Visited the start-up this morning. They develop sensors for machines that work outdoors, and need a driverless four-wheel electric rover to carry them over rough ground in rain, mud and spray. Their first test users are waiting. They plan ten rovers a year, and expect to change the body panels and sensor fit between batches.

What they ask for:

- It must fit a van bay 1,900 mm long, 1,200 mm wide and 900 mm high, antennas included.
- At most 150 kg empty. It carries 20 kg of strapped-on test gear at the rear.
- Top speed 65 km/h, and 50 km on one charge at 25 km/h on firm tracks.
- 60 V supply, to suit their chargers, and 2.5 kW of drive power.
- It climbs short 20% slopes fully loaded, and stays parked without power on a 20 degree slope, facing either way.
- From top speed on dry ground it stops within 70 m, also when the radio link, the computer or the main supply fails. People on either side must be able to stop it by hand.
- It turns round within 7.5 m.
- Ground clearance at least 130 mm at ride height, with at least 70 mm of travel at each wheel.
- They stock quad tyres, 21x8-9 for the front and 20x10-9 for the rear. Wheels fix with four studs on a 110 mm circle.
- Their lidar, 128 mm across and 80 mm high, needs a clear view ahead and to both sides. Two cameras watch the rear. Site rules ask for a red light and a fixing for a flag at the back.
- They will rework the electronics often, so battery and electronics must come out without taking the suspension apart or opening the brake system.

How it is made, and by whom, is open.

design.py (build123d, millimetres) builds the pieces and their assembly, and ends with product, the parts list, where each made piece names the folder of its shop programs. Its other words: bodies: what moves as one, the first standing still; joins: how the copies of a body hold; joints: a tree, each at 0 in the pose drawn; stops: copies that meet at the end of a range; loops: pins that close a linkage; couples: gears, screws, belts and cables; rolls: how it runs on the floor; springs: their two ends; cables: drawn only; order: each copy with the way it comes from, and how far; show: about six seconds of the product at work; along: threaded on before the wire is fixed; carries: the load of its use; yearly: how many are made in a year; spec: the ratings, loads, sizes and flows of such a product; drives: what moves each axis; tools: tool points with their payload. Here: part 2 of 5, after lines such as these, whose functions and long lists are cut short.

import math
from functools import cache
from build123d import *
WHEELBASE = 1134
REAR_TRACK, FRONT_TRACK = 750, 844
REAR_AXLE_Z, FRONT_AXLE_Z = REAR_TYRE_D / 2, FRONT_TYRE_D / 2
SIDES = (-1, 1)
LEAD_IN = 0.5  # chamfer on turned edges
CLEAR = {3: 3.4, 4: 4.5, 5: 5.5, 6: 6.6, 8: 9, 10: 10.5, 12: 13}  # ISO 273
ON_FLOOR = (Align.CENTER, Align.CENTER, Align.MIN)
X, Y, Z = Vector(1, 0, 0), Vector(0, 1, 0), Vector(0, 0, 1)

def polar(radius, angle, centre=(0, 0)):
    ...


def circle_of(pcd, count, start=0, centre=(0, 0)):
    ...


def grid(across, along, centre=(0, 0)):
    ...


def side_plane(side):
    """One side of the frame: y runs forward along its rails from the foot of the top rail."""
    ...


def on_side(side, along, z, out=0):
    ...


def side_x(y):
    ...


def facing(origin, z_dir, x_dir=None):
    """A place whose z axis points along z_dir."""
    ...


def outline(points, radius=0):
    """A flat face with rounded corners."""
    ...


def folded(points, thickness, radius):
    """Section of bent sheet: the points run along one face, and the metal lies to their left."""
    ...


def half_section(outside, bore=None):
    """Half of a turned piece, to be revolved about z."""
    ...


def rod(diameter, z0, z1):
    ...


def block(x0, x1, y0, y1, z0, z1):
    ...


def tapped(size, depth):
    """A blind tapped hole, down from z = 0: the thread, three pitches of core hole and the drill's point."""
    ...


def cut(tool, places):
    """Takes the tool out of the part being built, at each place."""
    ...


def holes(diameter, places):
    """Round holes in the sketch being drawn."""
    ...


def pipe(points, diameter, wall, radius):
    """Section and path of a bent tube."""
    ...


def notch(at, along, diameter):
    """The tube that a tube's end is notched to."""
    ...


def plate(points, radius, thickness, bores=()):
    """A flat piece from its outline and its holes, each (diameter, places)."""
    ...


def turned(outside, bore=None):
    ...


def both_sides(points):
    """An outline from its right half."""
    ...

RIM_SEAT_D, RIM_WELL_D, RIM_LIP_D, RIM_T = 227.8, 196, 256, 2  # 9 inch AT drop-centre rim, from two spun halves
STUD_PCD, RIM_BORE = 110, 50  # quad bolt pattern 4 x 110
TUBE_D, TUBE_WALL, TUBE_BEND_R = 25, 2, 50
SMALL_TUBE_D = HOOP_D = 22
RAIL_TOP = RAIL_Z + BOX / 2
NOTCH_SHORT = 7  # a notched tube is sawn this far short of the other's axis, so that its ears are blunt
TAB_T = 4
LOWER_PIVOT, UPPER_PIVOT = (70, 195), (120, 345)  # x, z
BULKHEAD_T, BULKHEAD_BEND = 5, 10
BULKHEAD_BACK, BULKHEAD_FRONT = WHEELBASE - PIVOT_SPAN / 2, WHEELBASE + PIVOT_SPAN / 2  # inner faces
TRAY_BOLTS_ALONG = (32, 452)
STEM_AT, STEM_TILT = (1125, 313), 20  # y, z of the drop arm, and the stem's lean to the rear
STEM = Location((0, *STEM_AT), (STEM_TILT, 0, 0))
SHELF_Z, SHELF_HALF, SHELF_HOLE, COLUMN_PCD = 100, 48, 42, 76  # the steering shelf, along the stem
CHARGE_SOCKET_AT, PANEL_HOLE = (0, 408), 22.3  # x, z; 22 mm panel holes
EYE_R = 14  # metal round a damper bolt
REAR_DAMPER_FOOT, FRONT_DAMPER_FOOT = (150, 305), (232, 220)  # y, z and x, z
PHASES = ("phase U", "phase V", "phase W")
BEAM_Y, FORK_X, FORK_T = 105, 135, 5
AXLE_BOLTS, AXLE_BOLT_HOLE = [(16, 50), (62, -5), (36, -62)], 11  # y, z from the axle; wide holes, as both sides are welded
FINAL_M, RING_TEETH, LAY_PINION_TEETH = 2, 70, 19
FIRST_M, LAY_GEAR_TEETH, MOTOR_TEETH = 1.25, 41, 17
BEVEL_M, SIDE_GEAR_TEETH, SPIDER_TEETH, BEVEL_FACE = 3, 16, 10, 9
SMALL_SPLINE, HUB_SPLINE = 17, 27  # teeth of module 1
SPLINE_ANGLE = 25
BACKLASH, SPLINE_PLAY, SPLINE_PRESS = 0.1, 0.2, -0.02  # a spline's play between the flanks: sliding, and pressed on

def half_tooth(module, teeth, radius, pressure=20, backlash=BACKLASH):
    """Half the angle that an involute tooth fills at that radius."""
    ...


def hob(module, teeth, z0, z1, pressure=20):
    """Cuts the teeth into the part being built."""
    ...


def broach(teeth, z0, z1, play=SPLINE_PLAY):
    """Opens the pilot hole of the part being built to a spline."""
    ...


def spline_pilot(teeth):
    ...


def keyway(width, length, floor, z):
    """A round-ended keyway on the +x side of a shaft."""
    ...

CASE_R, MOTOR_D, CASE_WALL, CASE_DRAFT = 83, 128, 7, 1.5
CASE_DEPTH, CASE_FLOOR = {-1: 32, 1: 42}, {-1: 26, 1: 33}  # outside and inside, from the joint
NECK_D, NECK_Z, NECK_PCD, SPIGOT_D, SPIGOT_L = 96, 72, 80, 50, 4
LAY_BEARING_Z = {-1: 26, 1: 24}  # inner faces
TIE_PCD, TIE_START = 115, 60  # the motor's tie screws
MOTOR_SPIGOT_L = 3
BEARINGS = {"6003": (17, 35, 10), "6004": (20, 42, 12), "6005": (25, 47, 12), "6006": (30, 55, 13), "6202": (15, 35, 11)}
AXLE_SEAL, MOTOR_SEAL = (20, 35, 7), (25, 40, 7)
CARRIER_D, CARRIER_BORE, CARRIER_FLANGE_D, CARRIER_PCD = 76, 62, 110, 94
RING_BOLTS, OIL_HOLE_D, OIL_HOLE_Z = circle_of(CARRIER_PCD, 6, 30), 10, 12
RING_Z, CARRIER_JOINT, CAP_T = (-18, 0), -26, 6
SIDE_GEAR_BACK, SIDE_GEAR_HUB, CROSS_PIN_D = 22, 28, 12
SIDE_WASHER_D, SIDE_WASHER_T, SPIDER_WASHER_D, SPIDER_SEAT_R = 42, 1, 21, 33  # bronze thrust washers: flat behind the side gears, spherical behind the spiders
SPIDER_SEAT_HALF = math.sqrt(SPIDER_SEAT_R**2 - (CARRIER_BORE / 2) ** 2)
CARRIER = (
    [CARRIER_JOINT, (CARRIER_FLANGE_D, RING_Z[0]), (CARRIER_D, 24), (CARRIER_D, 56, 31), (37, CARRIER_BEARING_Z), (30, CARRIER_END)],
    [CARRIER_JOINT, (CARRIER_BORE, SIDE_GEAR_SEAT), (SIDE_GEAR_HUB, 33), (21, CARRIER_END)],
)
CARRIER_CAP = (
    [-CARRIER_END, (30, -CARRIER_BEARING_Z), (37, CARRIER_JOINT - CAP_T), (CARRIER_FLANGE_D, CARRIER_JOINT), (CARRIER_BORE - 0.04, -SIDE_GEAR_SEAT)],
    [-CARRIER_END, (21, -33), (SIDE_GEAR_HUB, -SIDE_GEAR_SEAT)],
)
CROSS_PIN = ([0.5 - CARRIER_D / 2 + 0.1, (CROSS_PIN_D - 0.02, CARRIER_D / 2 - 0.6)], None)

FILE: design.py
RING_GEAR = ([RING_Z[0], (FINAL_M * (RING_TEETH + 2), RING_Z[1])], [RING_Z[0], (CARRIER_D + 0.04, RING_Z[1])])
LAY_PINION_Z, LAY_GEAR_Z, LAY_SEAT_D, LAY_KEY = (-20, 2), (5, 21), 18, (6, 16, 5.5, 14)  # key: width, length, floor, z
LAY_SHAFT = ([-LAY_BEARING_Z[-1] - 11, (15, -LAY_BEARING_Z[-1]), (20, LAY_PINION_Z[0]), (FINAL_M * (LAY_PINION_TEETH + 2), LAY_PINION_Z[1]), (24, LAY_GEAR_Z[0]), (LAY_SEAT_D - 0.01, LAY_BEARING_Z[1] - 1), (15, LAY_BEARING_Z[1] + 11)], None)
LAY_GEAR = ([LAY_GEAR_Z[0], (FIRST_M * (LAY_GEAR_TEETH + 2), LAY_GEAR_Z[1]), (27, LAY_BEARING_Z[1] - 1)], [LAY_GEAR_Z[0], (LAY_SEAT_D, LAY_BEARING_Z[1] - 1)])
LAY_KEYWAY_TO = LAY_SEAT_D / 2 + 2.8  # DIN 6885


@cache
def make_carrier():
    with BuildPart() as carrier:
        revolve(half_section(*CARRIER), Axis.Z)
        add(Solid.make_sphere(SPIDER_SEAT_R) & rod(CARRIER_D, -SPIDER_SEAT_HALF - 1, SPIDER_SEAT_HALF + 1), mode=Mode.SUBTRACT)
        cut(rod(CLEAR[8], CARRIER_JOINT, RING_Z[0]), RING_BOLTS)
        cut(rod(CROSS_PIN_D, -CARRIER_D, CARRIER_D), [facing((0, 0, 0), X)])  # the ring gear keeps the pin in
        cut(rod(OIL_HOLE_D, -CARRIER_D, CARRIER_D), [facing((0, 0, OIL_HOLE_Z), Y)])
    return carrier.part


@cache
def make_carrier_cap():
    with BuildPart() as cap:
        revolve(half_section(*CARRIER_CAP), Axis.Z)
        cut(rod(CLEAR[8], CARRIER_JOINT - CAP_T, CARRIER_JOINT), RING_BOLTS)
    return cap.part


@cache
def make_cross_pin():
    return turned(*CROSS_PIN)


@cache
def make_ring_gear():
    with BuildPart() as gear:
        revolve(half_section(*RING_GEAR), Axis.Z)
        cut(rod(CLEAR[8], *RING_Z), RING_BOLTS)
        hob(FINAL_M, RING_TEETH, *RING_Z)
    return gear.part


@cache
def make_lay_shaft():
    with BuildPart() as shaft:
        revolve(half_section(*LAY_SHAFT), Axis.Z)
        hob(FINAL_M, LAY_PINION_TEETH, *LAY_PINION_Z)
        add(keyway(*LAY_KEY), mode=Mode.SUBTRACT)
    return shaft.part


@cache
def make_lay_gear():
    with BuildPart() as gear:
        revolve(half_section(*LAY_GEAR), Axis.Z)
        hob(FIRST_M, LAY_GEAR_TEETH, *LAY_GEAR_Z)
        add(block(0, LAY_KEYWAY_TO, -LAY_KEY[0] / 2, LAY_KEY[0] / 2, 0, LAY_BEARING_Z[1]), mode=Mode.SUBTRACT)
    return gear.part


def bevel_gear(teeth, mate, back):
    """A straight bevel gear about z, its apex at the origin. back: the outline behind the heel, in to the axis."""
    cone, reach = math.atan2(teeth, mate), BEVEL_M * math.hypot(teeth, mate) / 2
    along, up = Vector(math.sin(cone), 0, math.cos(cone)), Vector(math.cos(cone), 0, -math.sin(cone))
    virtual, toe = teeth / math.cos(cone), 1 - BEVEL_FACE / reach
    pitch = BEVEL_M * virtual / 2
    flank = [polar(r, half_tooth(BEVEL_M, virtual, r, 25, 0.3)) for r in (pitch + k * BEVEL_M for k in (-1.35, -0.5, 0, 0.4, 0.8))]
    heel = [along * (reach - 0.2) + up * (r - pitch) + Y * s * t for s in SIDES for r, t in flank[::-s]]
    root = along * reach - up * 1.05 * BEVEL_M
    with BuildPart() as gear:
        front = root * (toe - 0.02)
        revolve(Plane.XZ * outline([(0, front.Z), (front.X, front.Z), (root.X, root.Z), *back]), Axis.Z)
        tooth = Solid.make_loft([Wire.make_polygon([p * f for p in heel]) for f in (1, toe)], ruled=True)
        add([Rot(0, 0, 360 * k / teeth) * tooth for k in range(teeth)])
    return gear.part


@cache
def make_side_gear():
    back, hub = SIDE_GEAR_BACK - 0.1, SIDE_GEAR_HUB / 2 - 0.03
    with BuildPart() as gear:
        add(bevel_gear(SIDE_GEAR_TEETH, SPIDER_TEETH, [(20, back), (hub, back), (hub, 31), (0, 31)]))
        broach(SMALL_SPLINE, 0, 32)
    return gear.part


@cache
def make_spider_gear():
    with BuildPart() as gear:
        add(bevel_gear(SPIDER_TEETH, SIDE_GEAR_TEETH, [(11.5, 31), (0, 31)]))
        Sphere(CARRIER_BORE / 2 - 0.1, mode=Mode.INTERSECT)
        cut(rod(CROSS_PIN_D + 0.04, 0, 32), [(0, 0)])
    return gear.part


@cache
def make_spider_washer():
    with BuildPart() as washer:
        Sphere(SPIDER_SEAT_R - 0.03)
        Sphere(CARRIER_BORE / 2 - 0.05, mode=Mode.SUBTRACT)
        add(rod(SPIDER_WASHER_D, 0, SPIDER_SEAT_R), mode=Mode.INTERSECT)
        cut(rod(CROSS_PIN_D + 0.2, 0, SPIDER_SEAT_R), [(0, 0)])
    return washer.part


# Axle tubes, half shafts and hubs, the same on both sides
AXLE_TUBE_D, AXLE_TUBE_WALL, AXLE_TUBE_Z = 54, 3, (84, 186)
FLANGE_T, CUP_END, CALIPER_PLATE_T = 8, 210, 6
DISC_T, DISC_BORE, DISC_PCD, REAR_DISC_D, FRONT_DISC_D = 4, 50, 62, 190, 160
CALIPER_OFFSET, CALIPER_EARS, CALIPER_IN, REAR_CALIPER_ANGLE = 16, 84, 12, 60  # from the disc's middle; between the bolts; inside the disc's rim
FRONT_PISTON_D, REAR_PISTON_D = 32, 19  # the rear takes 31% of the braking, so the front wheels lock first up to 0.7 g
REAR_DISC_Z = CUP_END + CALIPER_PLATE_T + CALIPER_OFFSET - DISC_T / 2
HUB_FLANGE_D, HUB_FLANGE_T, REAR_HUB_FACE = 130, 10, REAR_TRACK / 2 - RIM_T
WHEEL_BEARING_Z = CUP_END - BEARINGS["6006"][2]
SPIGOT_RELIEF = 0.4  # the spigot only centres: it ends clear of its register's floor, and the flange bears
TUBE_FLANGE = (
    [NECK_Z - SPIGOT_L + SPIGOT_RELIEF, (SPIGOT_D - 0.05, NECK_Z), (NECK_D, NECK_Z + FLANGE_T), (61, 92)],
    [NECK_Z - SPIGOT_L + SPIGOT_RELIEF, (30, AXLE_TUBE_Z[0]), (AXLE_TUBE_D + 0.2, 92)],
)
BEARING_CUP = (
    [178, (61, 186), (61, 68, 194), (68, CUP_END - FLANGE_T), (NECK_D, CUP_END)],
    [178, (AXLE_TUBE_D + 0.2, AXLE_TUBE_Z[1]), (46, WHEEL_BEARING_Z), (BEARINGS["6006"][1], CUP_END)],
)
INNER_SPLINE_Z, OUTER_SPLINE_Z = (13, 30), (222, REAR_HUB_FACE + 8)
SEAL_TRACK_Z, SEAL_LEAD = (46, 72), (17.4, 4)  # hardened and plunge ground, with an 18 deg lead-in to DIN 3760
HALF_SHAFT = (
    [INNER_SPLINE_Z[0], (SMALL_SPLINE + 2, INNER_SPLINE_Z[1]), (SMALL_SPLINE - 2.6, SEAL_TRACK_Z[0] - SEAL_LEAD[1]), (SEAL_LEAD[0], AXLE_SEAL[0], SEAL_TRACK_Z[0]), (AXLE_SEAL[0], SEAL_TRACK_Z[1]),
     (26, 190), (36, WHEEL_BEARING_Z), (30, CUP_END - 0.5), (HUB_SPLINE - 2.6, OUTER_SPLINE_Z[0]), (HUB_SPLINE + 2, OUTER_SPLINE_Z[1]), (13, OUTER_SPLINE_Z[1] + 4), (16, OUTER_SPLINE_Z[1] + 31)],
    None,
)
HUB_WASHER = (17, 40, 6)
DISC_CARRIER_END, REAR_HUB_START, REAR_HUB_END = REAR_DISC_Z + DISC_T + 10, 345, REAR_HUB_FACE + 10
DISC_CARRIER = ([CUP_END, (37, REAR_DISC_Z - 2), (DISC_BORE - 0.2, REAR_DISC_Z + DISC_T), (76, DISC_CARRIER_END)], [CUP_END, (spline_pilot(HUB_SPLINE), DISC_CARRIER_END)])
HUB_SPACER = ([DISC_CARRIER_END, (36, REAR_HUB_START)], [DISC_CARRIER_END, (30, REAR_HUB_START)])
REAR_HUB = ([REAR_HUB_START, (46, REAR_HUB_FACE - HUB_FLANGE_T), (HUB_FLANGE_D, REAR_HUB_FACE), (RIM_BORE - 0.4, REAR_HUB_END)], [REAR_HUB_START, (spline_pilot(HUB_SPLINE), REAR_HUB_END)])


@cache
def make_tube_flange():
    with BuildPart() as flange:
        revolve(half_section(*TUBE_FLANGE), Axis.Z)
        cut(rod(CLEAR[6], NECK_Z, NECK_Z + FLANGE_T), circle_of(NECK_PCD, 6, 30))
    return flange.part


@cache
def make_axle_tube():
    with BuildPart() as tube:
        with BuildSketch():
            Circle(AXLE_TUBE_D / 2)
            Circle(AXLE_TUBE_D / 2 - AXLE_TUBE_WALL, mode=Mode.SUBTRACT)
        extrude(amount=AXLE_TUBE_Z[1] - AXLE_TUBE_Z[0])
    return tube.part


@cache
def make_bearing_cup():
    with BuildPart() as cup:
        revolve(half_section(*BEARING_CUP), Axis.Z)
        cut(rod(6, CUP_END - FLANGE_T, CUP_END), circle_of(NECK_PCD, 4, 45))
    return cup.part


@cache
def make_axle_plate():
    points = [(-2, 66), (32, 66), (80, 4), (58, -76), (0, -108), (-38, -46), (-38, 18)]
    return plate(points, [12, 12, 14, 14, 6, 30, 30], FORK_T, [(AXLE_BOLT_HOLE, AXLE_BOLTS), (AXLE_TUBE_D + 0.2, [(0, 0)]), (8, [(2, -88)])])


def caliper_ears(disc):
    return [(disc / 2 - CALIPER_IN, s * CALIPER_EARS / 2) for s in SIDES]


def caliper_fork(disc):
    """The two ears that a caliper bolts to, with room between them for its cylinder."""
    x, y = caliper_ears(disc)[1]
    return [(x + 11, -y - 11), (x + 11, -24), (x - 26, -24), (x - 26, 24), (x + 11, 24), (x + 11, y + 11)], [9, 5, 18, 18, 5, 9]


@cache
def make_caliper_plate():  # it also holds the wheel bearing in its cup
    fork, radii = caliper_fork(REAR_DISC_D)
    bores = [(CLEAR[8], caliper_ears(REAR_DISC_D)), (CLEAR[6], circle_of(NECK_PCD, 4, 45)), (47, [(0, 0)])]
    return plate([(-48, -48), *fork, (-48, 48)], [40, *radii, 40], CALIPER_PLATE_T, bores)


def disc(diameter):
    vents = [(7, circle_of(diameter - 20, 12)), (7, circle_of(diameter - 42, 12, 15)), (diameter / 2 - 62, circle_of(diameter / 2 + 10, 8, 22.5))]
    with BuildPart() as rotor:
        with BuildSketch():
            Circle(diameter / 2)
            for size, places in [(DISC_BORE, [(0, 0)]), (CLEAR[6], circle_of(DISC_PCD, 4)), *vents]:
                holes(size, places)
        extrude(amount=DISC_T)
    return rotor.part


@cache
def make_rear_disc():
    return disc(REAR_DISC_D)


def caliper_body(piston):
    """z = 0 is the middle of the disc, x = 0 its rim."""
    with BuildPart() as caliper:
        extrude(outline([(-30, -24), (-16, -31), (11, -26), (11, 26), (-16, 31), (-30, 24)], 6), CALIPER_OFFSET, both=True)
        with BuildSketch(Plane.XY.offset(-CALIPER_OFFSET)):
            with Locations((-CALIPER_IN, 0)):
                SlotCenterToCenter(CALIPER_EARS, 18, 90)
        extrude(amount=10)
        add(Pos(-CALIPER_IN, 0) * rod(piston + 8, -CALIPER_OFFSET - 17, -CALIPER_OFFSET))
        add(Pos(-CALIPER_IN, 0) * rod(12, -CALIPER_OFFSET - 25, -CALIPER_OFFSET))  # hose union
        add(block(-40, 1.5, -40, 40, -DISC_T / 2 - 0.2, DISC_T / 2 + 0.2), mode=Mode.SUBTRACT)
        cut(rod(8, -CALIPER_OFFSET, 10 - CALIPER_OFFSET), caliper_ears(0))
    return caliper.part


@cache
def make_caliper():
    return caliper_body(FRONT_PISTON_D)


@cache
def make_rear_caliper():
    return caliper_body(REAR_PISTON_D)


@cache
def make_half_shaft():
    with BuildPart() as shaft:
        revolve(half_section(*HALF_SHAFT), Axis.Z)
        hob(1, SMALL_SPLINE, *INNER_SPLINE_Z, SPLINE_ANGLE)
        hob(1, HUB_SPLINE, *OUTER_SPLINE_Z, SPLINE_ANGLE)
    return shaft.part


@cache
def make_disc_carrier():
    with BuildPart() as carrier:
        revolve(half_section(*DISC_CARRIER), Axis.Z)
        cut(rod(6, REAR_DISC_Z + DISC_T, DISC_CARRIER_END), circle_of(DISC_PCD, 4))
        broach(HUB_SPLINE, CUP_END, DISC_CARRIER_END)
    return carrier.part


@cache
def make_hub_spacer():
    return turned(*HUB_SPACER)


@cache
def make_rear_hub():
    with BuildPart() as hub:
        revolve(half_section(*REAR_HUB), Axis.Z)
        cut(rod(10, REAR_HUB_FACE - HUB_FLANGE_T, REAR_HUB_FACE), circle_of(STUD_PCD, 4))
        broach(HUB_SPLINE, REAR_HUB_START, REAR_HUB_END)
    return hub.part


# ---------------------------------------------------------------- Drive motor, about its own z
CAN_Z, CAN_BORE, MOTOR_END = (60, 138), 104, 148
STACK_Z, STATOR_BORE, ROTOR_BORE, WINDING = (81, 124), 61, 28, 9
STATOR_SEAT = CAN_BORE - 0.1  # T7: the can is shrunk onto the stator at 150 C, with retaining compound
FLUTES, FLUTE_D, FLUTE_DEPTH, FLUTE_START = 12, 18, 2.5, 68
GLAND_ANGLES, GLAND_Z, GLAND_R, GLAND_FLAT_END, GLAND_PITCH = (47, 25, 3), 72, 61, 84, 1.5  # a gland for each phase, each on a milled flat
SENSOR_GLAND_ANGLE, SENSOR_GLAND_Z, SENSOR_GLAND_DEPTH = 10, 51, 20  # Hall and thermistor leads leave by the front shield
LEAD_ROOM_PCD, LEAD_ROOM_W, LEAD_ROOM_Z = 76, 14, 50  # a groove in the front shield, where the leads are crimped to the winding
LEAD_WELL_AT, LEAD_WELL_Z = polar(LEAD_ROOM_PCD / 2, SENSOR_GLAND_ANGLE), SENSOR_GLAND_Z - 6.5  # it is deeper behind the gland
STACK_SCREWS = circle_of(TIE_PCD, 2, 90)  # they hold the motor together when it is off the gear case
TIE_SCREWS = circle_of(TIE_PCD, 4, TIE_START)
BRAKE_LEAD_ANGLE, RELEASE_ANGLE, RELEASE_Z, RELEASE_L = 30, 6, 12, 42  # the brake's lead and its hand release
BRAKE_PCD, BRAKE_START, BRAKE_L, BRAKE_KEY = 112, 45, 50, (5, 16, 4.5, 162)  # key: width, length, floor, z
GUARD_R, GUARD_T, GUARD_Z, GUARD_ARC = 80.2, 2, (-25, 180), (118, 245)
GUARD_HOLES = [(z, start + 29 * k) for z, start in ((16, 138), (61, 152), (113, 140)) for k in range(4) if start + 29 * k < 235]
GUARD_SCREWS = [(z, a) for z in (51, 143) for a in (128, 205)]
GUARD_HOLE_D = 14
MOTOR_PINION_Z, FRONT_BEARING_Z, REAR_BEARING_Z = (3, 23), 51, 135
FRONT_SHIELD = (
    [CASE_DEPTH[1] - MOTOR_SPIGOT_L + 0.2, (SPIGOT_D - 0.04, CASE_DEPTH[1]), (MOTOR_D, CAN_Z[0]), (CAN_BORE - 0.1, CAN_Z[0] + 3)],
    [CASE_DEPTH[1] - MOTOR_SPIGOT_L + 0.2, (MOTOR_SEAL[1], 47), (37, FRONT_BEARING_Z), (BEARINGS["6005"][1], CAN_Z[0] + 3)],
)
MOTOR_CAN = (  # the front register runs to the middle of the glands' holes
    [CAN_Z[0], (MOTOR_D, CAN_Z[1])],
    [CAN_Z[0], (CAN_BORE, GLAND_Z), (CAN_BORE - 4, STACK_Z[0]), (STATOR_SEAT, STACK_Z[1]), (STATOR_SEAT, CAN_BORE, STACK_Z[1] + 2), (CAN_BORE, CAN_Z[1])],
)
REAR_SHIELD = ([REAR_BEARING_Z, (CAN_BORE - 0.1, CAN_Z[1]), (MOTOR_D, MOTOR_END)], [REAR_BEARING_Z, (BEARINGS["6003"][1], REAR_BEARING_Z + 10.3), (28, MOTOR_END)])
MOTOR_SHAFT = (
    [MOTOR_PINION_Z[0], (FIRST_M * (MOTOR_TEETH + 2), MOTOR_PINION_Z[1]), (18, 36), (25, CAN_Z[0] + 3), (31, STACK_Z[0]), (ROTOR_BORE - 0.03, STACK_Z[1]), (22, REAR_BEARING_Z), (17, MOTOR_END - 2), (15, 174)],
    None,
)
TIE_HEAD = (9.5, 5.5)  # counterbore


def radial(radius, angle, z):
    return facing((*polar(radius, angle), z), (*polar(1, angle), 0), Z)


def shield(section, z0, z1):
    with BuildPart() as end:
        revolve(half_section(*section), Axis.Z)
        cut(rod(CLEAR[5], z0, z1), TIE_SCREWS)
        cut(tapped(5, 13), [radial(MOTOR_D / 2, a, z) for z, a in GUARD_SCREWS if z0 < z < z1])
    return end.part


@cache
def make_front_shield():
    with BuildPart() as end:
        add(shield(FRONT_SHIELD, CASE_DEPTH[1], CAN_Z[0]))
        cut(rod(5, CASE_DEPTH[1], CAN_Z[0]), STACK_SCREWS)
        with BuildSketch(Plane.XY.offset(LEAD_ROOM_Z)):
            Circle((LEAD_ROOM_PCD + LEAD_ROOM_W) / 2)
            Circle((LEAD_ROOM_PCD - LEAD_ROOM_W) / 2, mode=Mode.SUBTRACT)
        extrude(amount=CAN_Z[0] + 3 - LEAD_ROOM_Z, mode=Mode.SUBTRACT)
        cut(block(GLAND_R, MOTOR_D, -20, 20, CASE_DEPTH[1], CAN_Z[0]), [Rot(0, 0, SENSOR_GLAND_ANGLE)])
        cut(rod(LEAD_ROOM_W, LEAD_WELL_Z, LEAD_ROOM_Z), [LEAD_WELL_AT])
        cut(rod(12, -SENSOR_GLAND_DEPTH, 0), [radial(GLAND_R, SENSOR_GLAND_ANGLE, SENSOR_GLAND_Z)])
    return end.part


@cache
def make_rear_shield():
    with BuildPart() as end:
        add(shield(REAR_SHIELD, CAN_Z[1], MOTOR_END))
        cut(rod(CLEAR[5], CAN_Z[1], MOTOR_END), STACK_SCREWS)
        cut(rod(TIE_HEAD[0], MOTOR_END - TIE_HEAD[1], MOTOR_END), TIE_SCREWS + STACK_SCREWS)
        cut(rod(6, CAN_Z[1], MOTOR_END), circle_of(BRAKE_PCD, 3, BRAKE_START))
    return end.part


@cache
def make_motor_can():
    with BuildPart() as can:
        revolve(half_section(*MOTOR_CAN), Axis.Z)
        cut(rod(CLEAR[5], *CAN_Z), TIE_SCREWS + STACK_SCREWS)
        cut(rod(FLUTE_D, FLUTE_START, CAN_Z[1]), circle_of(MOTOR_D + FLUTE_D - 2 * FLUTE_DEPTH, FLUTES, 15))
        cut(block(GLAND_R, MOTOR_D, -20, 20, CAN_Z[0], GLAND_FLAT_END), [Rot(0, 0, a) for a in GLAND_ANGLES])
        cut(rod(16, -15, 0), [radial(GLAND_R, a, GLAND_Z) for a in GLAND_ANGLES])
    return can.part


@cache
def make_motor_shaft():
    with BuildPart() as shaft:
        revolve(half_section(*MOTOR_SHAFT), Axis.Z)
        hob(FIRST_M, MOTOR_TEETH, *MOTOR_PINION_Z)
        add(keyway(*BRAKE_KEY), mode=Mode.SUBTRACT)
    return shaft.part


@cache
def make_stator():
    with BuildPart() as stator:
        low, high = STACK_Z[0] - WINDING, STACK_Z[1] + WINDING
        revolve(half_section([low, (88, 94, low + 3), (94, STACK_Z[0]), (CAN_BORE, STACK_Z[1]), (94, high - 3), (94, 88, high)], [low, (66, STACK_Z[0]), (STATOR_BORE, STACK_Z[1]), (66, high)]), Axis.Z)
        with PolarLocations(STATOR_BORE / 2, 12):
            add(block(-1, 2, -1, 1, *STACK_Z), mode=Mode.SUBTRACT)  # slot mouths
        add(rod(84, low - 1.6, low) - rod(64, low - 2, low))  # the board of the three Hall sensors
    return stator.part


@cache
def make_rotor():
    with BuildPart() as rotor:
        revolve(half_section([STACK_Z[0], (STATOR_BORE - 1.2, STACK_Z[1])], [STACK_Z[0], (ROTOR_BORE, STACK_Z[1])]), Axis.Z)
        with PolarLocations(STATOR_BORE / 2, 8):
            add(block(-3, 0, -0.6, 0.6, *STACK_Z), mode=Mode.SUBTRACT)  # between the magnets
    return rotor.part


@cache
def make_parking_brake():
    with BuildPart() as brake:
        revolve(half_section([0, (MOTOR_D, BRAKE_L - 4), (MOTOR_D, MOTOR_D - 8, BRAKE_L)]), Axis.Z)
        add(radial(MOTOR_D / 2, RELEASE_ANGLE, RELEASE_Z) * turned([-2, (14, 6), (6, RELEASE_L - 14), (12, RELEASE_L)]))  # hand release for towing, drawn at rest
        add(rod(20, 0, 30) + rod(34.4, 3, 26) + rod(98, 6, 14), mode=Mode.SUBTRACT)
        cut(rod(CLEAR[6], 0, BRAKE_L) + rod(11, BRAKE_L - 9, BRAKE_L), circle_of(BRAKE_PCD, 3, BRAKE_START))
    return brake.part


@cache
def make_brake_rotor():
    with BuildPart() as rotor:
        revolve(half_section([4, (34, 6.1), (96, 13.9), (34, 24)], [4, (15.02, 24)]), Axis.Z)
        add(block(0, BRAKE_KEY[2] + BRAKE_KEY[0] + 0.3, -BRAKE_KEY[0] / 2, BRAKE_KEY[0] / 2, 0, 30), mode=Mode.SUBTRACT)
    return rotor.part


@cache
def make_motor_guard():
    with BuildPart() as guard:
        wall = outline([(GUARD_R, GUARD_Z[0]), (GUARD_R + GUARD_T, GUARD_Z[0]), (GUARD_R + GUARD_T, GUARD_Z[1]), (GUARD_R, GUARD_Z[1])])
        revolve(Rot(0, 0, GUARD_ARC[0]) * (Plane.XZ * wall), Axis.Z, GUARD_ARC[1] - GUARD_ARC[0])
        cut(rod(GUARD_HOLE_D, -2, 4), [radial(GUARD_R, a, z) for z, a in GUARD_HOLES])
        cut(rod(CLEAR[5], -2, 4), [radial(GUARD_R, a, z) for z, a in GUARD_SCREWS])
    return guard.part


# ---------------------------------------------------------------- Front suspension, drawn for the right side
LOWER_BALL, UPPER_BALL, TIE_BALL = (314, 6, 189), (291, -6, 351), (298, -82, 278)  # x, y from the axle, z: 8 deg kingpin, 4 deg caster
BALL_D, BALL_HOUSING_D, BALL_SEAT, BALL_PLATE_T = 18, 25, 18, 6  # ball joint with an M10 stud; the seat lies so far from the ball's middle
BALL_STUD_L, BALL_STUD_D, BALL_STUD_FLATS = 20, 10, 14  # its ground shank fits a reamed hole, and a spanner holds its hexagon
BALL_FLANGE_Z = -11  # the housing is pressed in up to its flange, and a circlip keeps it from coming back out
CIRCLIP_GROOVE, CIRCLIP_SLOT, CIRCLIP_T = 23.9, 1.3, 1.2  # DIN 471, 25 x 1.2
CIRCLIP_Z = BALL_FLANGE_Z + BALL_PLATE_T + 0.4  # with room for the plate's tolerance and its coat
LOWER_APEX, UPPER_APEX, WISHBONE_SPLAY = 268, 255, 6
KNUCKLE_X, KNUCKLE_T, KNUCKLE_BEND, KNUCKLE_HALF = 346, 8, 15, 24  # its outer face
SPINDLE_PILOT = 20
SEAT_TIGHT = 0.02  # N7 seats; each ring also lies against a shoulder
FRONT_DISC_Z = KNUCKLE_X + CALIPER_OFFSET - DISC_T / 2
FRONT_HUB_FACE = FRONT_TRACK / 2 - RIM_T
HUB_SEAL, HUB_TIGHT = (28, 42, 7), 0.025  # a lip seal outside each bearing; P7 seats for C3 bearings, tight to 70 C
HUB_BORE, HUB_BEARING_W = BEARINGS["6004"][1] - HUB_TIGHT, BEARINGS["6004"][2]
FRONT_HUB_END = FRONT_HUB_FACE + 10 + HUB_SEAL[2]
HUB_BEARING_Z = (FRONT_DISC_Z + HUB_SEAL[2], FRONT_HUB_END - HUB_SEAL[2] - HUB_BEARING_W)
SPINDLE_D, SPINDLE_BLEND, COLLAR_L = BEARINGS["6004"][0], 1.2, 9
SPINDLE_SHOULDER, SPINDLE_WASHER_Z = HUB_BEARING_Z[0] - COLLAR_L, HUB_BEARING_Z[1] + HUB_BEARING_W + COLLAR_L
SPINDLE = (
    [KNUCKLE_X - KNUCKLE_T, (SPINDLE_PILOT - 0.1, KNUCKLE_X), (32, SPINDLE_SHOULDER), (SPINDLE_D, SPINDLE_WASHER_Z - 1), (13, SPINDLE_WASHER_Z + 4), (16, SPINDLE_WASHER_Z + 30)],
    None,
)
FRONT_HUB = (
    [FRONT_DISC_Z, (DISC_BORE - 0.2, FRONT_DISC_Z + DISC_T), (76, FRONT_HUB_FACE - HUB_FLANGE_T), (HUB_FLANGE_D, FRONT_HUB_FACE), (RIM_BORE - 0.4, FRONT_HUB_END)],
    [FRONT_DISC_Z, (HUB_BORE, HUB_BEARING_Z[0] + HUB_BEARING_W), (36, HUB_BEARING_Z[1]), (HUB_BORE, FRONT_HUB_END)],
)
BEARING_SPACER = ([HUB_BEARING_Z[0] + HUB_BEARING_W, (26, HUB_BEARING_Z[1])], [HUB_BEARING_Z[0] + HUB_BEARING_W, (SPINDLE_D + 0.5, HUB_BEARING_Z[1])])
SEAL_COLLAR = ([0, (HUB_SEAL[0], COLLAR_L - 1.5), (HUB_SEAL[0], HUB_SEAL[0] - 1.2, COLLAR_L)], [0, (SPINDLE_D + 2.9, SPINDLE_D + 0.1, 1.4), (SPINDLE_D + 0.1, COLLAR_L)])


def wishbone_line(reach):
    """Path and notches of a wishbone in its own plane; its pivot is the y axis."""
    splay = math.radians(WISHBONE_SPLAY)
    vertex = reach - TUBE_BEND_R + TUBE_BEND_R / math.sin(splay)
    ends = [(NOTCH_SHORT, s * (vertex - NOTCH_SHORT) * math.tan(splay), 0) for s in SIDES]
    return [ends[0], (vertex, 0, 0), ends[1]], [((0, y, 0), (0, 1, 0), TUBE_D) for _, y, _ in ends]


LOWER_WISHBONE, UPPER_WISHBONE = wishbone_line(LOWER_APEX - LOWER_PIVOT[0]), wishbone_line(UPPER_APEX - UPPER_PIVOT[0])


def wishbone(path, notches):
    with BuildPart() as arm:
        sweep(*pipe(path, SMALL_TUBE_D, TUBE_WALL, TUBE_BEND_R))
        add([notch(*n) for n in notches], mode=Mode.SUBTRACT)
    return arm.part


@cache
def make_lower_wishbone():
    return wishbone(*LOWER_WISHBONE)


@cache
def make_upper_wishbone():
    return wishbone(*UPPER_WISHBONE)


def ball_plate(ball, back, half):
    x, y = ball[0] - back, ball[1]
    points = [(0, -half), (14, -half), (x + 20, y - 17), (x + 20, y + 17), (14, half), (0, half)]
    return plate(points, [4, 10, 18, 18, 10, 4], BALL_PLATE_T, [(BALL_HOUSING_D, [(x, y)])])


LOWER_PLATE_X, UPPER_PLATE_X = 212, 243


@cache
def make_lower_ball_plate():
    return ball_plate(LOWER_BALL, LOWER_PLATE_X, 58)


@cache
def make_upper_ball_plate():
    return ball_plate(UPPER_BALL, UPPER_PLATE_X, 42)


@cache
def make_arm_damper_tab():
    foot = LOWER_PIVOT[1] - SMALL_TUBE_D / 2 - FRONT_DAMPER_FOOT[1]
    return plate([(-EYE_R - 1, foot), (EYE_R + 1, foot), (EYE_R, EYE_R), (-EYE_R, EYE_R)], [0, 0, 13, 13], TAB_T, [(CLEAR[10], [(0, 0)])])


@cache
def make_ball_stud():
    with BuildPart() as stud:
        revolve(half_section([6, (BALL_STUD_D, BALL_SEAT + BALL_STUD_L)]), Axis.Z)
        add(hexagon(BALL_STUD_FLATS, BALL_SEAT - 4, BALL_SEAT))
        Sphere(BALL_D / 2)
    return stud.part


@cache
def make_ball_housing():
    with BuildPart() as housing:
        revolve(half_section([-22, (10, 22, -19), (22, 30, -14), (32, BALL_FLANGE_Z), (BALL_HOUSING_D + 0.045, 5)]), Axis.Z)
        with BuildSketch(Plane.XY.offset(CIRCLIP_Z)):
            Circle(BALL_HOUSING_D)
            Circle(CIRCLIP_GROOVE / 2, mode=Mode.SUBTRACT)
        extrude(amount=CIRCLIP_SLOT, mode=Mode.SUBTRACT)
        Sphere(BALL_D / 2 + 0.03, mode=Mode.SUBTRACT)
    return housing.part


TIE_END_L, TIE_END_THREAD = 44, 22


@cache
def make_tie_rod_end():
    with BuildPart() as end:
        revolve(half_section([-13, (18, 25, -9), (25, 5)]), Axis.Z)
        add(facing((0, 0, 0), X) * turned([10, (9, 15, 17), (15, TIE_END_L)]))
        Sphere(BALL_D / 2 + 0.03, mode=Mode.SUBTRACT)
        cut(rod(10, -TIE_END_THREAD, 0), [facing((TIE_END_L, 0, 0), X)])
    return end.part


def on_knuckle(ball, seat=0):
    """A ball's place from the middle of the knuckle's outer face."""
    return ball[0] - KNUCKLE_X, ball[1], ball[2] - FRONT_AXLE_Z + seat


KNUCKLE_SEATS = [on_knuckle(LOWER_BALL, BALL_SEAT), on_knuckle(UPPER_BALL, -BALL_SEAT)]


@cache
def make_knuckle_right():  # forged on a quad, folded from plate at this number
    (x0, y0, z0), (x1, y1, z1) = KNUCKLE_SEATS
    half, (fork, radii) = KNUCKLE_HALF, caliper_fork(FRONT_DISC_D)
    face = [(half, z0 + 24), (half + 14, z0 + 24), (half + 26, fork[0][1]), *fork, (half + 26, fork[-1][1]), (half + 14, z1 - 28), (half, z1 - 28), (-half, 12), (-52, 0), (-52, -28), (-half, -34)]
    with BuildPart() as knuckle:
        extrude(Plane.XZ * folded([(x0 - 17, z0), (0, z0), (0, z1), (x1 - 17, z1)], KNUCKLE_T, KNUCKLE_BEND), half, both=True)
        extrude(Plane.YZ * outline(face, [0, 4, 6, *radii, 6, 4, 0, 0, 6, 6, 0]), KNUCKLE_T, dir=-X)
        for x, y, z in KNUCKLE_SEATS:
            with BuildSketch(Plane.XY.offset(z)):
                with Locations((x - 12, 0)):
                    Rectangle(24, 4 * half)
                add(outline([(x - 17, y - 15), (x, -half), (x + 9, -half), (x + 9, half), (x, half), (x - 17, y + 15)], [9, 0, 0, 0, 0, 9]), mode=Mode.SUBTRACT)
                with Locations((x, y)):
                    Circle(BALL_STUD_D / 2)
            extrude(amount=KNUCKLE_T + 1, both=True, mode=Mode.SUBTRACT)
        cut(rod(SPINDLE_PILOT, -KNUCKLE_T, 0), [facing((0, 0, 0), X)])
        cut(rod(CLEAR[8], -KNUCKLE_T, 0), [facing((0, y, z), X) for y, z in caliper_ears(FRONT_DISC_D)])
    return knuckle.part


@cache
def make_knuckle_left():
    with BuildPart() as knuckle:
        add(make_knuckle_right())
        mirror(about=Plane.YZ, mode=Mode.REPLACE)
    return knuckle.part


@cache
def make_steering_arm():
    x, y, _ = on_knuckle(TIE_BALL)
    points = [(-KNUCKLE_T, -20), (-KNUCKLE_T, -46), (x + 6, y - 20), (x - 20, y - 2), (-KNUCKLE_T - 16, -20)]
    return plate(points, [0, 0, 13, 13, 10], KNUCKLE_T, [(BALL_STUD_D, [(x, y)])])


@cache
def make_spindle():
    with BuildPart() as spindle:
        revolve(half_section(*SPINDLE), Axis.Z)
        fillet(spindle.edges().filter_by(GeomType.CIRCLE).filter_by_position(Axis.Z, SPINDLE_SHOULDER - 0.1, SPINDLE_SHOULDER + 0.1).sort_by(SortBy.RADIUS)[0], SPINDLE_BLEND)
    return spindle.part


@cache
def make_seal_collar():  # the seal's track; its countersink clears the spindle's blend
    return turned(*SEAL_COLLAR)


@cache
def make_front_hub():
    with BuildPart() as hub:
        revolve(half_section(*FRONT_HUB), Axis.Z)
        cut(rod(10, FRONT_HUB_FACE - HUB_FLANGE_T, FRONT_HUB_FACE), circle_of(STUD_PCD, 4))
        cut(tapped(6, 14), [facing((*p, FRONT_DISC_Z + DISC_T), -Z) for p in circle_of(DISC_PCD, 4)])
    return hub.part


@cache
def make_bearing_spacer():
    return turned(*BEARING_SPACER)


@cache
def make_front_disc():
    return disc(FRONT_DISC_D)


# ---------------------------------------------------------------- Steering, along the stem from the drop arm's underside
DROP_ARM_T, DROP_BALLS = 8, {s: (s * 18, -58, -BALL_SEAT) for s in SIDES}
STEER_RANGE, TONGUE_W, TONGUE_L, STEERING_STOP_T = 40, 16, 63, 6  # the drop arm's tongue meets a welded stop at each lock
STEM_BEARING_Z, STEM_BEARING_W = (22, 58), BEARINGS["6004"][2]
COLUMN_D, COLUMN_FLANGE_D, COLUMN_FLANGE_T = 66, 90, 13
GEARMOTOR_Z, GEARMOTOR_L = SHELF_Z + BULKHEAD_T, 170
COLUMN = (
    [STEM_BEARING_Z[0], (COLUMN_D, SHELF_Z - COLUMN_FLANGE_T), (COLUMN_FLANGE_D, SHELF_Z)],
    [STEM_BEARING_Z[0], (BEARINGS["6004"][1] - SEAT_TIGHT, STEM_BEARING_Z[0] + STEM_BEARING_W), (35, STEM_BEARING_Z[1]), (BEARINGS["6004"][1] - SEAT_TIGHT, STEM_BEARING_Z[1] + STEM_BEARING_W), (44, SHELF_Z)],
)
# The gearmotor drives the stem through a tolerance ring, which slips at 80 N m when a wheel is struck. The encoder reads the stem, so no position is lost.
# Hub and ring are pressed flush into the bare stem, and the gearmotor's keyed shaft slides into the hub: no bearing takes the press's force.
OUTPUT_D, OUTPUT_L, OUTPUT_KEY = 16, 28, (5, 22, 5, -15)  # key: width, length, floor, z
SLIP_RING_D, SLIP_RING_T, SLIP_RING_W, SLIP_RING_PRESS = 30, 0.75, 20, 0.04

CUP_D, CUP_Z = 38, (GEARMOTOR_Z - OUTPUT_L - 1, GEARMOTOR_Z - 3)
CLUTCH_HUB = (
    [CUP_Z[0] + 2, (SLIP_RING_D - 2 * SLIP_RING_T, CUP_Z[0] + 2 + SLIP_RING_W), (SLIP_RING_D - 0.2, CUP_Z[1])],
    [CUP_Z[0] + 2, (OUTPUT_D + 0.03, CUP_Z[1])],
)
HUB_KEYWAY_TO = OUTPUT_D / 2 + 2.3  # DIN 6885
STEM_SPLINE = (0.5, 12.5)
STEERING_STEM = (
    [-20, (12, -2.5), (9.5, STEM_SPLINE[0]), (SMALL_SPLINE + 2, STEM_SPLINE[1]), (SMALL_SPLINE - 2.6, STEM_BEARING_Z[0]), (20, STEM_BEARING_Z[1] + STEM_BEARING_W),
     (26, STEM_BEARING_Z[1] + STEM_BEARING_W + 2), (CUP_D, CUP_Z[1])],
    None,
)
STEM_SPACER = ([STEM_BEARING_Z[0] + STEM_BEARING_W, (26, STEM_BEARING_Z[1])], [STEM_BEARING_Z[0] + STEM_BEARING_W, (20.5, STEM_BEARING_Z[1])])
READER_SCREWS = [polar(27.5, 90 + s * 20) for s in SIDES]


def tie_rod_ends(side):
    return (STEM * Pos(*DROP_BALLS[side])).position, Vector(side * TIE_BALL[0], WHEELBASE + TIE_BALL[1], TIE_BALL[2])


TIE_ROD_HALF = round((tie_rod_ends(1)[1] - tie_rod_ends(1)[0]).length / 2 - TIE_END_L + 16)
TOMMY_D = 4
TIE_ROD = ([-TIE_ROD_HALF, (10, 28 - TIE_ROD_HALF), (7.8, 31 - TIE_ROD_HALF), (12, TIE_ROD_HALF - 31), (7.8, TIE_ROD_HALF - 28), (10, TIE_ROD_HALF)], None)


@cache
def make_steering_column():
    with BuildPart() as column:
        revolve(half_section(*COLUMN), Axis.Z)
        cut(rod(6, SHELF_Z - COLUMN_FLANGE_T, SHELF_Z), circle_of(COLUMN_PCD, 4, 45))
        cut(tapped(3, 8), [facing((*p, STEM_BEARING_Z[0]), -Z) for p in READER_SCREWS])
    return column.part


@cache
def make_steering_stem():
    with BuildPart() as stem:
        revolve(half_section(*STEERING_STEM), Axis.Z)
        add(turned([CUP_Z[0] - 1, (SLIP_RING_D, CUP_Z[1] - LEAD_IN), (SLIP_RING_D, SLIP_RING_D + 4, CUP_Z[1] + 2 - LEAD_IN)]) & rod(CUP_D, *CUP_Z), mode=Mode.SUBTRACT)
        hob(1, SMALL_SPLINE, *STEM_SPLINE, SPLINE_ANGLE)
    return stem.part


@cache
def make_clutch_hub():
    with BuildPart() as hub:
        revolve(half_section(*CLUTCH_HUB), Axis.Z)
        add(block(0, HUB_KEYWAY_TO, -OUTPUT_KEY[0] / 2, OUTPUT_KEY[0] / 2, *CUP_Z), mode=Mode.SUBTRACT)
    return hub.part


@cache
def make_tolerance_ring():
    return ring(SLIP_RING_D - 2 * SLIP_RING_T - SLIP_RING_PRESS, SLIP_RING_D + SLIP_RING_PRESS, SLIP_RING_W)


@cache
def make_steering_stop():
    face = [tuple(Vector(TONGUE_W / 2, reach).rotate(Axis.Z, -STEER_RANGE))[:2] for reach in (TONGUE_L - 10, TONGUE_L + 4)]
    front = (BULKHEAD_FRONT - STEM_AT[0]) / math.cos(math.radians(STEM_TILT))
    points = [(24, TONGUE_L + 2), *face[::-1], (58, face[0][1]), (62, 50), (50, 70), (44, front)]
    radii = [10, 2, 0, 5, 10, 20, 0]
    return plate(both_sides(points), radii + radii[::-1], STEERING_STOP_T)


@cache
def make_stem_spacer():
    return turned(*STEM_SPACER)


def drop_arm_blank():
    x, y, _ = DROP_BALLS[1]
    bores = [(BALL_STUD_D, [b[:2] for b in DROP_BALLS.values()]), (spline_pilot(SMALL_SPLINE), [(0, 0)])]
    return plate(both_sides([(x + 18, y - 14), (17, 12), (TONGUE_W / 2, 32), (TONGUE_W / 2, TONGUE_L)]), [13, 17, 10, 2, 2, 10, 17, 13], DROP_ARM_T, bores)


@cache
def make_drop_arm():
    with BuildPart() as arm:
        add(drop_arm_blank())
        broach(SMALL_SPLINE, 0, DROP_ARM_T, SPLINE_PRESS)
    return arm.part


@cache
def make_tie_rod():  # its inner thread is left-handed: turning the rod sets the toe
    with BuildPart() as tie:
        revolve(half_section(*TIE_ROD), Axis.Z)
        cut(rod(TOMMY_D, -10, 10), [facing((0, 0, 0), X)])
    return tie.part


@cache
def make_encoder_ring():
    return turned([DROP_ARM_T, (41, STEM_BEARING_Z[0] - 3), (26, STEM_BEARING_Z[0])], [DROP_ARM_T, (SMALL_SPLINE + 2.05, STEM_BEARING_Z[0])])  # centred on the spline's tips


@cache
def make_encoder_reader():
    with BuildPart() as reader:
        extrude(outline(both_sides([(15, 21), (15, 33)]), 2), 10, dir=-Z)
        cut(rod(CLEAR[3], -10, 0), READER_SCREWS)
    return reader.part


@cache
def make_steering_gearmotor():
    with BuildPart() as motor:
        revolve(half_section([0, (COLUMN_FLANGE_D, 8), (62, 78), (58, GEARMOTOR_L - 12), (58, 50, GEARMOTOR_L)]), Axis.Z)
        add(rod(30.1, 0, 26.1) + rod(36.1, 15.9, 26.1), mode=Mode.SUBTRACT)
        cut(rod(CLEAR[6], 0, 8), circle_of(COLUMN_PCD, 4, 45))
    return motor.part


@cache
def make_gearmotor_output():
    with BuildPart() as output:
        revolve(half_section([-OUTPUT_L, (OUTPUT_D, 0.5), (30, 16), (36, 26)]), Axis.Z)
        add(keyway(*OUTPUT_KEY))  # its key
    return output.part


# ---------------------------------------------------------------- Tray and deck
TRAY_T, TRAY_Y, TRAY_OUT = 4, (418, 872), 90
TRAY_TOP = RAIL_TOP + TRAY_T
BATTERY, BATTERY_Y = (224, 360, 145), 642
TOP_PAD, SIDE_PAD = (6, 4), (4, 3)  # foam: as cut, and as squeezed
POLES, POLE_Z, POLE_L = (-70, -30, 30), 80, 10  # x of plus, minus and the charging port
DECK_T, DECK_BEND, DECK_FOOT, DECK_LIP = 3, 4, 142, 26
DECK_HALF, DECK_END, DECK_H = BATTERY[0] / 2 + SIDE_PAD[1], BATTERY[1] / 2 + 1, BATTERY[2] + TOP_PAD[1]
DECK_AT = Pos(0, BATTERY_Y, TRAY_TOP)
DECK_STUDS = grid(2 * DECK_FOOT - 20, 320)
BRAKE_AT, BRAKE_BOLTS, BRAKE_BRACKET_T = (170, 650, 300), 48, 4
BRACKET_STUDS = [(BRAKE_AT[0], BRAKE_AT[1] - y) for y in (22, 52)]
POD_FEET, POD_FOOT_OUT = (120, 380), 60  # along and outside the side plane
STUD_D, CLINCH_D = 4, {5: 6.4, 6: 8.7}  # holes of the clinch parts
ISOLATOR_AT, ISOLATOR_OUT, ISOLATOR_BRACKET_T = (140, 368), 116, 3  # along, z; it stands on the tray, and its key looks through the left pod
ISOLATOR_FOOT, ISOLATOR_STUDS = side_plane(-1) * Location((0, ISOLATOR_AT[0], TRAY_TOP), (0, 0, 180)), [(76, s * 13) for s in SIDES]


def deck_top(x, y):
    return Pos(x, y, DECK_H + DECK_T)


def deck_wall(side, y, z):
    return facing((side * (DECK_HALF + DECK_T), y, z), X * side, Y)


# Units on the deck: place, length, width, height, and the studs that hold them
UNITS = {
    "Motor controller": (deck_wall(-1, 0, 78), 180, 100, 48, grid(166, 50)),
    "Contactor": (deck_wall(-1, -138, 70), 72, 44, 54, [(-29, 0), (29, 0)]),
    "Fuse holder": (deck_wall(-1, 133, 78), 80, 70, 44, [(-33, -20), (33, -20)]),
    "Converter 24 V": (deck_wall(1, -85, 98), 100, 64, 30, [(-43, 0), (43, 0)]),
    "Converter 12 V": (deck_wall(1, 85, 98), 100, 64, 30, [(-43, 0), (43, 0)]),
    "Computer": (deck_top(0, 108), 180, 110, 60, grid(166, 80)),
    "Actuator driver": (deck_top(65, 20), 88, 60, 24, [(-37, 0), (37, 0)]),
    "Radio stop": (deck_top(65, -35), 88, 44, 28, [(-37, 0), (37, 0)]),
    "Buffer": (deck_top(65, -100), 88, 80, 54, [(-37, 0), (37, 0)]),
}
UNIT_FLANGE, UNIT_EAR, SOCKET_L = 3, 15, 6
POWER_D, SUPPLY_D, SENSORS_D, LEAD_D, THIN_D, HOSE_D = 8, 6, 5, 4, 3, 6
# Their sockets: the face, the two coordinates on it, and the cable that is plugged in
SOCKETS = {
    "Motor controller": {
        "plus": (-Y, -60, 14, POWER_D), "minus": (-Y, 56, 14, POWER_D), "CAN": (-Y, 30, 14, LEAD_D), "precharge": (-Y, 10, 34, LEAD_D), "motor sensors": (-X, -40, 27, SENSORS_D),
        **{phase: (-X, 40, z, POWER_D) for phase, z in zip(PHASES, (40, 26, 12))},
    },
    "Contactor": {"in": (-Y, -10, 40, POWER_D), "out": (-Y, 10, 14, POWER_D), "coil": (-Y, -10, 14, LEAD_D)},
    "Fuse holder": {
        "plus in": (-Y, 13, 33, POWER_D), "plus out": (-Y, -13, 33, POWER_D), "minus in": (-Y, 13, 14, POWER_D), "minus out": (-Y, -13, 14, POWER_D),
        "branch in": (Z, 0, 0, SUPPLY_D), "branch out": (X, 20, 26, SUPPLY_D), "precharge": (Z, -14, -22, LEAD_D),
    },
    "Converter 24 V": {name: (Y, x, 12, SUPPLY_D) for name, x in (("output", -22), ("input", 22))},
    "Converter 12 V": {name: (Y, x, 12, SUPPLY_D) for name, x in (("first", -22), ("second", 0), ("input", 22))},
    "Computer": {
        "supply": (X, -23, 34, SUPPLY_D), "CAN": (-Y, -59, 37, LEAD_D), "lidar": (Y, 0, 22, SUPPLY_D), "camera left": (Y, -40, 22, THIN_D), "camera right": (Y, 40, 22, THIN_D),
        "Rear antenna": (Y, -18, 36, THIN_D), "Front antenna": (Y, 18, 36, THIN_D),
    },
    "Actuator driver": {
        "supply": (Z, -8, -18, SUPPLY_D), "CAN": (Z, -20, 18, LEAD_D), "steering": (Z, 0, 18, SUPPLY_D), "encoder": (Z, 16, 18, LEAD_D), "brake": (Z, 20, -18, LEAD_D), "pressure": (Z, 20, 0, LEAD_D),
    },
    "Radio stop": {"board": (Z, -21, 0, LEAD_D), "left button": (Z, 6, 0, LEAD_D), "right button": (Z, 20, 0, LEAD_D)},
    "Buffer": {"input": (Z, 17, -7, SUPPLY_D), "driver": (Z, -8, 22, SUPPLY_D), "board": (-Y, -15, 37, LEAD_D)},
}
# The control board lies in a sealed box; each of its leads passes a gland in line with its plug
CONTROL_BOX, CONTROL_BOX_AT, CONTROL_WALL, CONTROL_LID_T = (130, 100, 48), deck_top(-48, -62), 3, 4
CONTROL_STUDS, LID_SCREWS, LID_THREAD, CONTROL_GLAND_Z = grid(110, 116), grid(118, 88), 12, 37
BOARD, BOARD_Z, BOARD_HOLES, BOARD_THREAD = (100, 80, 1.6), 8, grid(92, 72), 6
BOARD_PLUGS = {
    name: (22 * (k - 1.5), y)
    for y, row in ((-32, ("contactor", "parking brake", "lamp", "supply")), (32, ("controller", "computer", "driver", "stop")))
    for k, name in enumerate(row)
}


def box_gland(which):
    x, y = BOARD_PLUGS[which]
    way = math.copysign(1, y)
    return facing((x, way * CONTROL_BOX[1] / 2, CONTROL_GLAND_Z), Y * way, Z)


def tray_bolts():
    return [tuple(on_side(s, along, 0))[:2] for s in SIDES for along in TRAY_BOLTS_ALONG]


def pod_feet():
    return [tuple(on_side(s, along, 0, POD_FOOT_OUT))[:2] for s in SIDES for along in POD_FEET]


def tray_studs():
    return [(x, y + BATTERY_Y) for x, y in DECK_STUDS] + BRACKET_STUDS + [tuple((ISOLATOR_FOOT * Pos(*p)).position)[:2] for p in ISOLATOR_STUDS]


@cache
def make_tray():
    edge = [(side_x(TRAY_Y[0]) + 14, TRAY_Y[0]), (side_x(470) + TRAY_OUT, 470), (side_x(800) + TRAY_OUT, 800), (side_x(846) + 14, 846), (side_x(TRAY_Y[1]) + 14, TRAY_Y[1])]
    bores = [(CLINCH_D[6], tray_bolts()), (CLINCH_D[5], pod_feet()), (STUD_D, tray_studs())]
    return plate(both_sides([(x, y - BATTERY_Y) for x, y in edge]), 10, TRAY_T, [(d, [(x, y - BATTERY_Y) for x, y in places]) for d, places in bores])


@cache
def make_deck():
    """A hat over the battery, with a lip at each end; it carries the electronics."""
    hat = [(-DECK_FOOT, 0), (-DECK_HALF, 0), (-DECK_HALF, DECK_H), (DECK_HALF, DECK_H), (DECK_HALF, 0), (DECK_FOOT, 0)]
    lips = [(-DECK_END, DECK_H - DECK_LIP), (-DECK_END, DECK_H), (DECK_END, DECK_H), (DECK_END, DECK_H - DECK_LIP)]
    with BuildPart() as deck:
        extrude(Plane.XZ * folded(hat, DECK_T, DECK_BEND), DECK_END - DECK_BEND - 2, both=True)
        extrude(Plane.YZ * folded(lips, DECK_T, DECK_BEND), DECK_HALF - 12, both=True)
        cut(rod(CLEAR[4] + 0.5, 0, DECK_T), DECK_STUDS)
        cut(rod(STUD_D, -DECK_T, 0), [place * Pos(*p) for place, *_, studs in UNITS.values() for p in studs])
        cut(rod(STUD_D, -DECK_T, 0), [CONTROL_BOX_AT * Pos(*p) for p in CONTROL_STUDS])
    return deck.part


@cache
def make_battery_top_pad():
    return plate(both_sides([(95, -160), (95, 160)]), 10, TOP_PAD[0])


@cache
def make_battery_side_pad():  # it also covers the studs' heads
    return plate(both_sides([(172, -52), (172, 52)]), 5, SIDE_PAD[0])


@cache
def make_battery():
    with BuildPart() as battery:
        Box(*BATTERY, align=ON_FLOOR)
        fillet(battery.edges(), 6)
        add([facing((x, BATTERY[1] / 2, POLE_Z), Y) * rod(16, -1, POLE_L) for x in POLES])
    return battery.part


def socket_place(name, socket):
    _, length, width, height, _ = UNITS[name]
    face, a, b, _ = SOCKETS[name][socket]
    return facing((face.X * (length / 2 - UNIT_EAR), a, b) if face.X else (a, face.Y * width / 2, b) if face.Y else (a, b, height), face)


def unit(name, fins=0):
    """A boxed unit on a base flange, with its sockets."""
    _, length, width, height, studs = UNITS[name]
    with BuildPart() as box:
        with BuildSketch():
            RectangleRounded(length, width, 4)
            holes(CLEAR[4], studs)
        extrude(amount=UNIT_FLANGE)
        with BuildSketch():
            RectangleRounded(length - 2 * UNIT_EAR, width, 3)
        extrude(amount=height)
        if fins:
            with Locations((0, 0, height)):
                with GridLocations(0, width / fins, 1, fins - 1):
                    Box(length, width / fins * 0.6, height / 3, mode=Mode.SUBTRACT)
        add([socket_place(name, socket) * rod(size + 5, -1, SOCKET_L) for socket, (*_, size) in SOCKETS[name].items()])
    return box.part


@cache
def make_motor_controller():
    return unit("Motor controller", 10)


@cache
def make_contactor():
    return unit("Contactor")


@cache
def make_fuse_holder():
    return unit("Fuse holder")


@cache
def make_converter(name):
    return unit(name, 8)


@cache
def make_computer():
    return unit("Computer", 12)


@cache
def make_actuator_driver():
    return unit("Actuator driver")


@cache
def make_radio_stop():
    return unit("Radio stop")


@cache
def make_buffer():
    return unit("Buffer")


@cache
def make_control_box():
    length, width, height = CONTROL_BOX
    with BuildPart() as box:
        with BuildSketch():
            RectangleRounded(length, width + 30, 6)
            holes(CLEAR[4], CONTROL_STUDS)
        extrude(amount=UNIT_FLANGE)
        with BuildSketch():
            RectangleRounded(length, width, 6)
        extrude(amount=height)
        with BuildSketch(Plane.XY.offset(CONTROL_WALL)):
            RectangleRounded(length - 2 * CONTROL_WALL, width - 2 * CONTROL_WALL, 3)
            holes(11, LID_SCREWS)
        extrude(amount=height, mode=Mode.SUBTRACT)
        add([Pos(*p) * rod(6.5, CONTROL_WALL, BOARD_Z) for p in BOARD_HOLES])
        cut(rod(3, BOARD_Z - BOARD_THREAD, BOARD_Z), BOARD_HOLES)
        cut(rod(4, height - LID_THREAD, height), LID_SCREWS)
        cut(rod(12.2, -CONTROL_WALL, 0), [box_gland(which) for which in BOARD_PLUGS])
    return box.part


@cache
def make_control_box_lid():  # its foamed-in gasket isn't drawn
    return plate(both_sides([(CONTROL_BOX[0] / 2, s * CONTROL_BOX[1] / 2) for s in SIDES]), 6, CONTROL_LID_T, [(CLEAR[4], LID_SCREWS)])


@cache
def make_isolator_bracket():
    z = ISOLATOR_AT[1] - TRAY_TOP
    with BuildPart() as bracket:
        extrude(Plane.XZ * folded([(66, 0), (88, 0), (ISOLATOR_OUT, 48), (ISOLATOR_OUT, z + 24)], ISOLATOR_BRACKET_T, DECK_BEND), 24, both=True)
        cut(rod(CLEAR[4], 0, ISOLATOR_BRACKET_T), ISOLATOR_STUDS)
        cut(rod(PANEL_HOLE, -ISOLATOR_BRACKET_T, 0), [facing((ISOLATOR_OUT, 0, z), X)])
    return bracket.part


@cache
def make_control_board():
    return plate(both_sides([(BOARD[0] / 2, -BOARD[1] / 2), (BOARD[0] / 2, BOARD[1] / 2)]), 0, BOARD[2], [(3.2, BOARD_HOLES)])


# The brake actuator pushes the master cylinder's piston forward, along z of both
BRAKE_STROKE, ACTUATOR_FLANGE_T, MASTER_FLANGE_T = 20, 10, 11
MASTER_BORE, MASTER_L, REAR_PORT_Z = 16, 134, 70  # tandem: the first chamber feeds the rear, the second the front; its floating piston isn't drawn
PRESSURE_PORT = facing((20, 0, 120), X)


@cache
def make_brake_bracket():
    low = TRAY_TOP - BRAKE_AT[2]
    with BuildPart() as bracket:
        extrude(Plane.YZ * folded([(-64, low), (BRAKE_BRACKET_T, low), (BRAKE_BRACKET_T, BRAKE_BOLTS / 2 + 10)], BRAKE_BRACKET_T, BRAKE_BRACKET_T), 19, both=True)
        cut(rod(CLEAR[4], low, low + BRAKE_BRACKET_T), [(0, y - BRAKE_AT[1]) for _, y in BRACKET_STUDS])
        cut(rod(CLEAR[6], 0, BRAKE_BRACKET_T), [facing((0, 0, s * BRAKE_BOLTS / 2), Y) for s in SIDES])
        cut(rod(16, 0, BRAKE_BRACKET_T), [facing((0, 0, 0), Y)])
    return bracket.part


@cache
def make_brake_actuator():
    with BuildPart() as actuator:
        revolve(half_section([-140, (36, -70), (34, -10)]), Axis.Z)
        with BuildSketch():
            SlotCenterToCenter(BRAKE_BOLTS - 12, 30)
            Circle(18)
        extrude(amount=-ACTUATOR_FLANGE_T)
        add(rod(10.1, -10, 0) + rod(16, -18 - BRAKE_STROKE, -10), mode=Mode.SUBTRACT)
        cut(rod(CLEAR[6], -ACTUATOR_FLANGE_T, 0), [(s * BRAKE_BOLTS / 2, 0) for s in SIDES])
    return actuator.part


@cache
def make_actuator_rod():
    return turned([-18 - BRAKE_STROKE, (15.9, -10 - BRAKE_STROKE), (10, 8)])
